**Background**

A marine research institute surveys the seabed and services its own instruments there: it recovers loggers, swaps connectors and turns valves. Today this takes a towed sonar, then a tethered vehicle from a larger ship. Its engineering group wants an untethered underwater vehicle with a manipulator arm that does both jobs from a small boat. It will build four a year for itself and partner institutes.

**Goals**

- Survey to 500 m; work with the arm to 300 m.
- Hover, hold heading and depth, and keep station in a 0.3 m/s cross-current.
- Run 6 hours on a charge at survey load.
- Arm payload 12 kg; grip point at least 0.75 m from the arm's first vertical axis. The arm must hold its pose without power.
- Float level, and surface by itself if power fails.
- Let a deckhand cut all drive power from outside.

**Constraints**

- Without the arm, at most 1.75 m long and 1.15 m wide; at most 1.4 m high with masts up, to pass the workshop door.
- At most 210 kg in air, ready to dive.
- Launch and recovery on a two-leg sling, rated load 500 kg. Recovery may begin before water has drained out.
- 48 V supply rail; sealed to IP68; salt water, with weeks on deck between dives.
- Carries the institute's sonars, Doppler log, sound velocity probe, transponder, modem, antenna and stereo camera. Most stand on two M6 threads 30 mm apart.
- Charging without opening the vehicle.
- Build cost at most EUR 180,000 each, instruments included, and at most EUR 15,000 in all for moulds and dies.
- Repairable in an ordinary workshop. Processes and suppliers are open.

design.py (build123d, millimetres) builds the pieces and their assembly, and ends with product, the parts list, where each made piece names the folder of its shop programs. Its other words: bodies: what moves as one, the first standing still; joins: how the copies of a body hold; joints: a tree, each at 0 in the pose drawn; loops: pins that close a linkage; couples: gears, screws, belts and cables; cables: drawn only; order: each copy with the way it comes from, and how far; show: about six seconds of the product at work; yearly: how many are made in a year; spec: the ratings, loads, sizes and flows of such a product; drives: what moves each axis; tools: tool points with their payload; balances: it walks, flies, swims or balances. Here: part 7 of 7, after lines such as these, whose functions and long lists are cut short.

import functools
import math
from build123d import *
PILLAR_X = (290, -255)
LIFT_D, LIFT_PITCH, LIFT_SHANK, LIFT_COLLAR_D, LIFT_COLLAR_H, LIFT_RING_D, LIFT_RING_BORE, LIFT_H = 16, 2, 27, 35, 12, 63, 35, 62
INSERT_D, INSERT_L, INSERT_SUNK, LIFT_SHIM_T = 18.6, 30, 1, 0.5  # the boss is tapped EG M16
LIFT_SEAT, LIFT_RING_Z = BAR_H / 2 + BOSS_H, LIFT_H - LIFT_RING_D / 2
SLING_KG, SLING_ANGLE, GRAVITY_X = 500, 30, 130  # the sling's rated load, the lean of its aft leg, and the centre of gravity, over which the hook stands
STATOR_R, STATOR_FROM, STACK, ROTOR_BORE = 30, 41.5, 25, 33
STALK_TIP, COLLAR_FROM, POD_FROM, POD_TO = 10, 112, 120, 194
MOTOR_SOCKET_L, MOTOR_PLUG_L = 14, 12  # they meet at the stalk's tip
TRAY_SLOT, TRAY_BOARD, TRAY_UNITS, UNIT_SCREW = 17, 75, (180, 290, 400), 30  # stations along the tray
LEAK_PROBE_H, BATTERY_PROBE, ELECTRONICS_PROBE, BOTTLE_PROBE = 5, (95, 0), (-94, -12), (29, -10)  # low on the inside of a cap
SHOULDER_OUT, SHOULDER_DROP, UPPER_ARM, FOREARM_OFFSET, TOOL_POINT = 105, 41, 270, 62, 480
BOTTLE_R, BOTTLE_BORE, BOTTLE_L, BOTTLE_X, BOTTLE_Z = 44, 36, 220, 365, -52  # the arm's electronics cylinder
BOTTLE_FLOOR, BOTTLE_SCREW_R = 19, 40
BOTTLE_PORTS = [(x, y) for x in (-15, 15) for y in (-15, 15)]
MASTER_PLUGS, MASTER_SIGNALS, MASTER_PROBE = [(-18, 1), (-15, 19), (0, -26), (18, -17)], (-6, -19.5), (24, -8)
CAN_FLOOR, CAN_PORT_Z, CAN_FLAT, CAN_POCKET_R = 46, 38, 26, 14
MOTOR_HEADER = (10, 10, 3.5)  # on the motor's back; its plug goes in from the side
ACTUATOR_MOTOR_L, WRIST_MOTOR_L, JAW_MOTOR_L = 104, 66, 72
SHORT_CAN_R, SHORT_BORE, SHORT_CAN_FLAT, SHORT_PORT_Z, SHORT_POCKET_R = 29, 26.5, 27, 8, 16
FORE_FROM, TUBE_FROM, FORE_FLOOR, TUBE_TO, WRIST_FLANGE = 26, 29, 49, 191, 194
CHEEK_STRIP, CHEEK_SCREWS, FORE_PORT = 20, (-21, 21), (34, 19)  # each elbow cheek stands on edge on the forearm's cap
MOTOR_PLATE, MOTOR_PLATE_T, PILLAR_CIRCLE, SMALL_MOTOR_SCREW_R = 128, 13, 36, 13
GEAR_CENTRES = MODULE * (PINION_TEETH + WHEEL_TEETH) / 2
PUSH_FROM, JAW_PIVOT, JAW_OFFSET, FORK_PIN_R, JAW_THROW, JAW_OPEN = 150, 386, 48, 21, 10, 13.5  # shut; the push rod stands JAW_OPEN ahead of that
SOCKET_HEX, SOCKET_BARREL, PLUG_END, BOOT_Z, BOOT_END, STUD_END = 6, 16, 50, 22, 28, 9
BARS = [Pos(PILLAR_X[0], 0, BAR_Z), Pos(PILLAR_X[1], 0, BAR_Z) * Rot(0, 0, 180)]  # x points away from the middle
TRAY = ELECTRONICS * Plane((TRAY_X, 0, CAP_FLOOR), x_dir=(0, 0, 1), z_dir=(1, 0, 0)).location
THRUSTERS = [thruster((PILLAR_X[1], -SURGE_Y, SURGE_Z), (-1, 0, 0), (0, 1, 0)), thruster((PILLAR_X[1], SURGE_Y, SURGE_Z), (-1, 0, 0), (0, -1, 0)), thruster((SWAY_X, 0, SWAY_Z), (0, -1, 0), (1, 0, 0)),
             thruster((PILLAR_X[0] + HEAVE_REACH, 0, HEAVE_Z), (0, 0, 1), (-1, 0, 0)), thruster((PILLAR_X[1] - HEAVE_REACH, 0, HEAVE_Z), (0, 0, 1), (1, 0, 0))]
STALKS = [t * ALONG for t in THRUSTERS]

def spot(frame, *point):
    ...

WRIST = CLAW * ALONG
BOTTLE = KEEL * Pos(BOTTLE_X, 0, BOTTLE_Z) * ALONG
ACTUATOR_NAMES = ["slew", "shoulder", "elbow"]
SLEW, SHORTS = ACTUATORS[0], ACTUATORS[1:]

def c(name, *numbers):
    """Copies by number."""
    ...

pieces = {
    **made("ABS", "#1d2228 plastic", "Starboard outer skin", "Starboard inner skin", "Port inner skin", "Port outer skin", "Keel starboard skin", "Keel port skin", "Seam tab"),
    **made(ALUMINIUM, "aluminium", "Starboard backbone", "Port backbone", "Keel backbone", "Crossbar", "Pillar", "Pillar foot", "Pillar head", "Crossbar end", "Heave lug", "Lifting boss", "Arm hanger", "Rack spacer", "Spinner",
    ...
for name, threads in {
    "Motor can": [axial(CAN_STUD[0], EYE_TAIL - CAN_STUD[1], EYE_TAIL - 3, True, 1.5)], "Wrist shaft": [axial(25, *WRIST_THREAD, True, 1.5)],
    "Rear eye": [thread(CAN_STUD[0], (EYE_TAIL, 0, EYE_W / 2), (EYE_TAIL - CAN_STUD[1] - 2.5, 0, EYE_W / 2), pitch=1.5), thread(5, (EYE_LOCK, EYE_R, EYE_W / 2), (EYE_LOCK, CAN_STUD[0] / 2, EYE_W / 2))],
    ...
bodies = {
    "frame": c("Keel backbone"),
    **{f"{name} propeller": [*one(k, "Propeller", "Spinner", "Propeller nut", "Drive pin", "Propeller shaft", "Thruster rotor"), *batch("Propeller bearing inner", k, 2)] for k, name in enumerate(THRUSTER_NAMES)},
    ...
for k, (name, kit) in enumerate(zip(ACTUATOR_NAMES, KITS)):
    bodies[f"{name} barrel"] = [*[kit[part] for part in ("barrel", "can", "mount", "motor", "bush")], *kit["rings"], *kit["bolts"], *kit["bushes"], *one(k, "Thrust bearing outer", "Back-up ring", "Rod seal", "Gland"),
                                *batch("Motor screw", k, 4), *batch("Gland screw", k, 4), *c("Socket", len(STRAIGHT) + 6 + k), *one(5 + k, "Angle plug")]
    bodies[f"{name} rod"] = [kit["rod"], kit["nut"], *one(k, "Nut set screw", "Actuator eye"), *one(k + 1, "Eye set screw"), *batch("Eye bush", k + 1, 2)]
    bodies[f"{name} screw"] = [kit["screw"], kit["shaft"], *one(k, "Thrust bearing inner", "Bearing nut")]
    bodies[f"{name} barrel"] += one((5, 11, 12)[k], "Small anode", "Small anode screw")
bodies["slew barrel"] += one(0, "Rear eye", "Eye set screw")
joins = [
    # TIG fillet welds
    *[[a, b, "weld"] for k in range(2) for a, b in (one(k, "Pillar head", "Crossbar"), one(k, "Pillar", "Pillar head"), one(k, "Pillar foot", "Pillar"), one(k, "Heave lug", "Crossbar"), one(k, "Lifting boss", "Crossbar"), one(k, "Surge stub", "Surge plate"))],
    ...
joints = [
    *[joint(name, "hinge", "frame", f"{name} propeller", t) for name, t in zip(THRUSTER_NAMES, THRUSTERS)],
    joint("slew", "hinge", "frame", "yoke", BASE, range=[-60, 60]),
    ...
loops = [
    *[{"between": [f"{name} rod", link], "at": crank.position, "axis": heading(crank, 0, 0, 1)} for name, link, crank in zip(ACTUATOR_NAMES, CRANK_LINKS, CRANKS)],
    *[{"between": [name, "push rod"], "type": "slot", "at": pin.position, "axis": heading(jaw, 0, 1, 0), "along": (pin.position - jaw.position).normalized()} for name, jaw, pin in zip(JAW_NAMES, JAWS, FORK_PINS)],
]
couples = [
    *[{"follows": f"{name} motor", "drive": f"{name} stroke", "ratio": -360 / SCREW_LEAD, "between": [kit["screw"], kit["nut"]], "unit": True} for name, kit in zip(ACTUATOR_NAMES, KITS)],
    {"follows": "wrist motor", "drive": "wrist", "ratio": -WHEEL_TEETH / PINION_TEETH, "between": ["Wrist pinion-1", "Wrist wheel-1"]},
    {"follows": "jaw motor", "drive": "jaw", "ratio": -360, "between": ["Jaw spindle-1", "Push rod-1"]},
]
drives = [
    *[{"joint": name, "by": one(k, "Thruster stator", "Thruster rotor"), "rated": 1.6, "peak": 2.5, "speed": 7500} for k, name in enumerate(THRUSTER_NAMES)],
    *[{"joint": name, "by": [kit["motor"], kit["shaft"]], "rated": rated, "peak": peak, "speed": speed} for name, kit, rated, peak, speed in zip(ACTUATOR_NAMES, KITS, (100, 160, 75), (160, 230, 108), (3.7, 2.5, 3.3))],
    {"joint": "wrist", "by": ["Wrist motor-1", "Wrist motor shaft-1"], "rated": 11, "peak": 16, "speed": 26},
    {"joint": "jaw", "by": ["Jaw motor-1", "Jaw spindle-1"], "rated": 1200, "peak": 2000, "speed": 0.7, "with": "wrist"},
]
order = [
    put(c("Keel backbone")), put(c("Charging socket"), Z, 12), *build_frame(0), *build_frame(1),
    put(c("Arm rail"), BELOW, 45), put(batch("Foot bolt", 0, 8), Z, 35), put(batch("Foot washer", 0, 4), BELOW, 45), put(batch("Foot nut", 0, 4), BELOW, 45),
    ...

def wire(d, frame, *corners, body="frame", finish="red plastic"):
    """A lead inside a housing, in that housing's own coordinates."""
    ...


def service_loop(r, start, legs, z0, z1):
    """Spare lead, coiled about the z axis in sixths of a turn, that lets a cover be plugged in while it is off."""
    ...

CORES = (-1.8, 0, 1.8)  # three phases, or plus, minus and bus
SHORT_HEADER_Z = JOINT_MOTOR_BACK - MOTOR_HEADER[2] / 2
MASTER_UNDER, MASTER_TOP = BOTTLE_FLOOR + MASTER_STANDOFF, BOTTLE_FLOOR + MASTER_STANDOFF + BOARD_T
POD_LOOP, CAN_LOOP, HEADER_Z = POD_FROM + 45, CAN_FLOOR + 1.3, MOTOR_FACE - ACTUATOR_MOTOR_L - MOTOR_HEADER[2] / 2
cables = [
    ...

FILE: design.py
    *[wire(4, TRAY, (a + 40, 0, 38), (b - half, 0, 38), finish="blue plastic") for a, b, half in zip(TRAY_UNITS, TRAY_UNITS[1:], (40, 37))],
    # In the thrusters and the arm
    *[wire(3, stalk, (0, 0, POD_TO - STUD_END), (0, 0, POD_LOOP + 6), *service_loop(31, 0, 5, POD_LOOP + 6, POD_LOOP), (0, 0, POD_LOOP), (0, 0, POD_FROM + 29)) for stalk in STALKS],
    *[wire(1.8, t, (POD_FROM + 18, y, 0), (STALK_TIP + MOTOR_PLUG_L, y, 0)) for t in THRUSTERS for y in CORES],
    *[wire(1.8, t, (STALK_TIP - MOTOR_SOCKET_L, y, 0), (-20.5, y, 0), (-22.3, y, STATOR_FROM - 4)) for t in THRUSTERS for y in CORES],
    *[wire(4, BOTTLE, (*BOTTLE_PORTS[port], STUD_END), (*BOTTLE_PORTS[port], MASTER_UNDER)) for port in (0, 3)],
    *[wire(2, BOTTLE, (*start, z), (*start, MASTER_UNDER - 19), (*plug, MASTER_UNDER - 9), (*plug, MASTER_UNDER), finish="blue plastic")
      for start, z, plug in (((BOTTLE_PORTS[0][0] + 3, BOTTLE_PORTS[0][1] - 1), STUD_END, MASTER_SIGNALS), (BOTTLE_PROBE, BOTTLE_FLOOR + LEAK_PROBE_H, MASTER_PROBE))],
    *[wire(4, BOTTLE, (x, -y, BOTTLE_L - STUD_END), (x, -y, BOTTLE_L - 30), *service_loop(30, math.degrees(math.atan2(-y, x)) + 60, 6, BOTTLE_L - 40, MASTER_TOP + 60), (*plug, MASTER_TOP + 30), (*plug, MASTER_TOP))
      for (x, y), plug in zip(BOTTLE_PORTS, MASTER_PLUGS)],
    *[wire(1.8, SLEW, (CAN_FLAT - STUD_END, y, CAN_PORT_Z), (CAN_POCKET_R, y, CAN_PORT_Z), (-6, 7 + y, CAN_LOOP), *service_loop(20 + y, 180, 8, CAN_LOOP, HEADER_Z), (20 + y, y, HEADER_Z), (MOTOR_HEADER[0] / 2, y, HEADER_Z), body="slew barrel")
      for y in CORES],
    *[wire(1.8, a, (SHORT_CAN_FLAT - STUD_END, y, SHORT_PORT_Z + 1.5), (6, y, SHORT_PORT_Z + 1.5), *service_loop(13.5 + y, 120, 9, SHORT_PORT_Z + 1.5, SHORT_HEADER_Z), (13.5 + y, y, SHORT_HEADER_Z), (MOTOR_HEADER[0] / 2, y, SHORT_HEADER_Z),
           body=f"{name} barrel") for a, name in zip(SHORTS, ACTUATOR_NAMES[1:]) for y in CORES],
    *[wire(3, WRIST, (*FORE_PORT, FORE_FROM + STUD_END), (*FORE_PORT, FORE_FLOOR + 9), *service_loop(r, 90, 3, FORE_FLOOR + 9, z), (x, -32, z), (x, -15, z), body="forearm")
      for x, z, r in ((GEAR_CENTRES, MOTOR_PLATE - WRIST_MOTOR_L + 8, 46), (0, MOTOR_PLATE - JAW_MOTOR_L + 8, 42))],
]


def sling_loads():
    """The pull of each leg of the lifting sling at its rated load."""
    fore, aft = PILLAR_X[0] - GRAVITY_X, GRAVITY_X - PILLAR_X[1]
    rise = aft / math.tan(math.radians(SLING_ANGLE))
    pulls = [Vector(lean, 0, rise) * (9.81 * SLING_KG * lever / (fore + aft) / rise) for lean, lever in ((-fore, aft), (aft, fore))]
    return [{"on": eye, "newtons": round(pull.length, -1), "way": pull.normalized(), "at": spot(bar, 0, 0, LIFT_SEAT + LIFT_SHIM_T + LIFT_RING_Z) + pull.normalized() * LIFT_RING_BORE / 2}
            for eye, bar, pull in zip(c("Lifting eye", 1, 2), BARS, pulls)]


product = {
    "name": "Autonomous underwater vehicle with manipulator arm",
    "yearly": 4,
    "pieces": pieces,
    "bodies": bodies,
    "joins": joins,
    "joints": joints,
    "loops": loops,
    "couples": couples,
    "drives": drives,
    "tools": [{"on": "Palm-1", "at": spot(WRIST, 0, 0, TOOL_POINT), "payload_kg": 12}],
    "balances": True,
    "cables": cables,
    "order": order,
    "show": [
        {"move": {"shoulder": 5, "elbow": -25, "jaw": -JAW_OPEN, "starboard surge": 720, "port surge": 720, "fore heave": 360, "aft heave": 360}, "seconds": 1.3},
        {"move": {"slew": 35, "shoulder": -48, "elbow": 50, "jaw": 6, "sway": 720, "fore heave": 720, "aft heave": 720}, "seconds": 1.8},
        {"move": {"jaw": -9, "starboard surge": 900, "port surge": 540}, "seconds": 0.7},
        {"move": {"wrist": 180, "fore heave": 1080, "aft heave": 1080}, "seconds": 1},
        {"move": {"slew": -30, "shoulder": -5, "elbow": 5, "starboard surge": 0, "port surge": 0, "sway": 0}, "seconds": 1.6},
    ],
    # 140 kg of vehicle and 29 kg of arm. With the floats that carry the arm it displaces 187 litres, and surfaces level if the power fails:
    # with its six lead weights it weighs 190 kg and is 1.5 kg light in sea water; without them it is 0.5 kg light in fresh water
    # The 50 bar of 500 m press on the housings from outside, and the arm is rated to 300 m
    # It is launched and recovered on a two-leg sling from both lifting eyes
    "spec": {"grams": 169000, "volts": 48, "ip": 68, "run_hours": 6, "loads": [{"in": "Housing tube-1", "bar": 50}, *sling_loads()]},
}
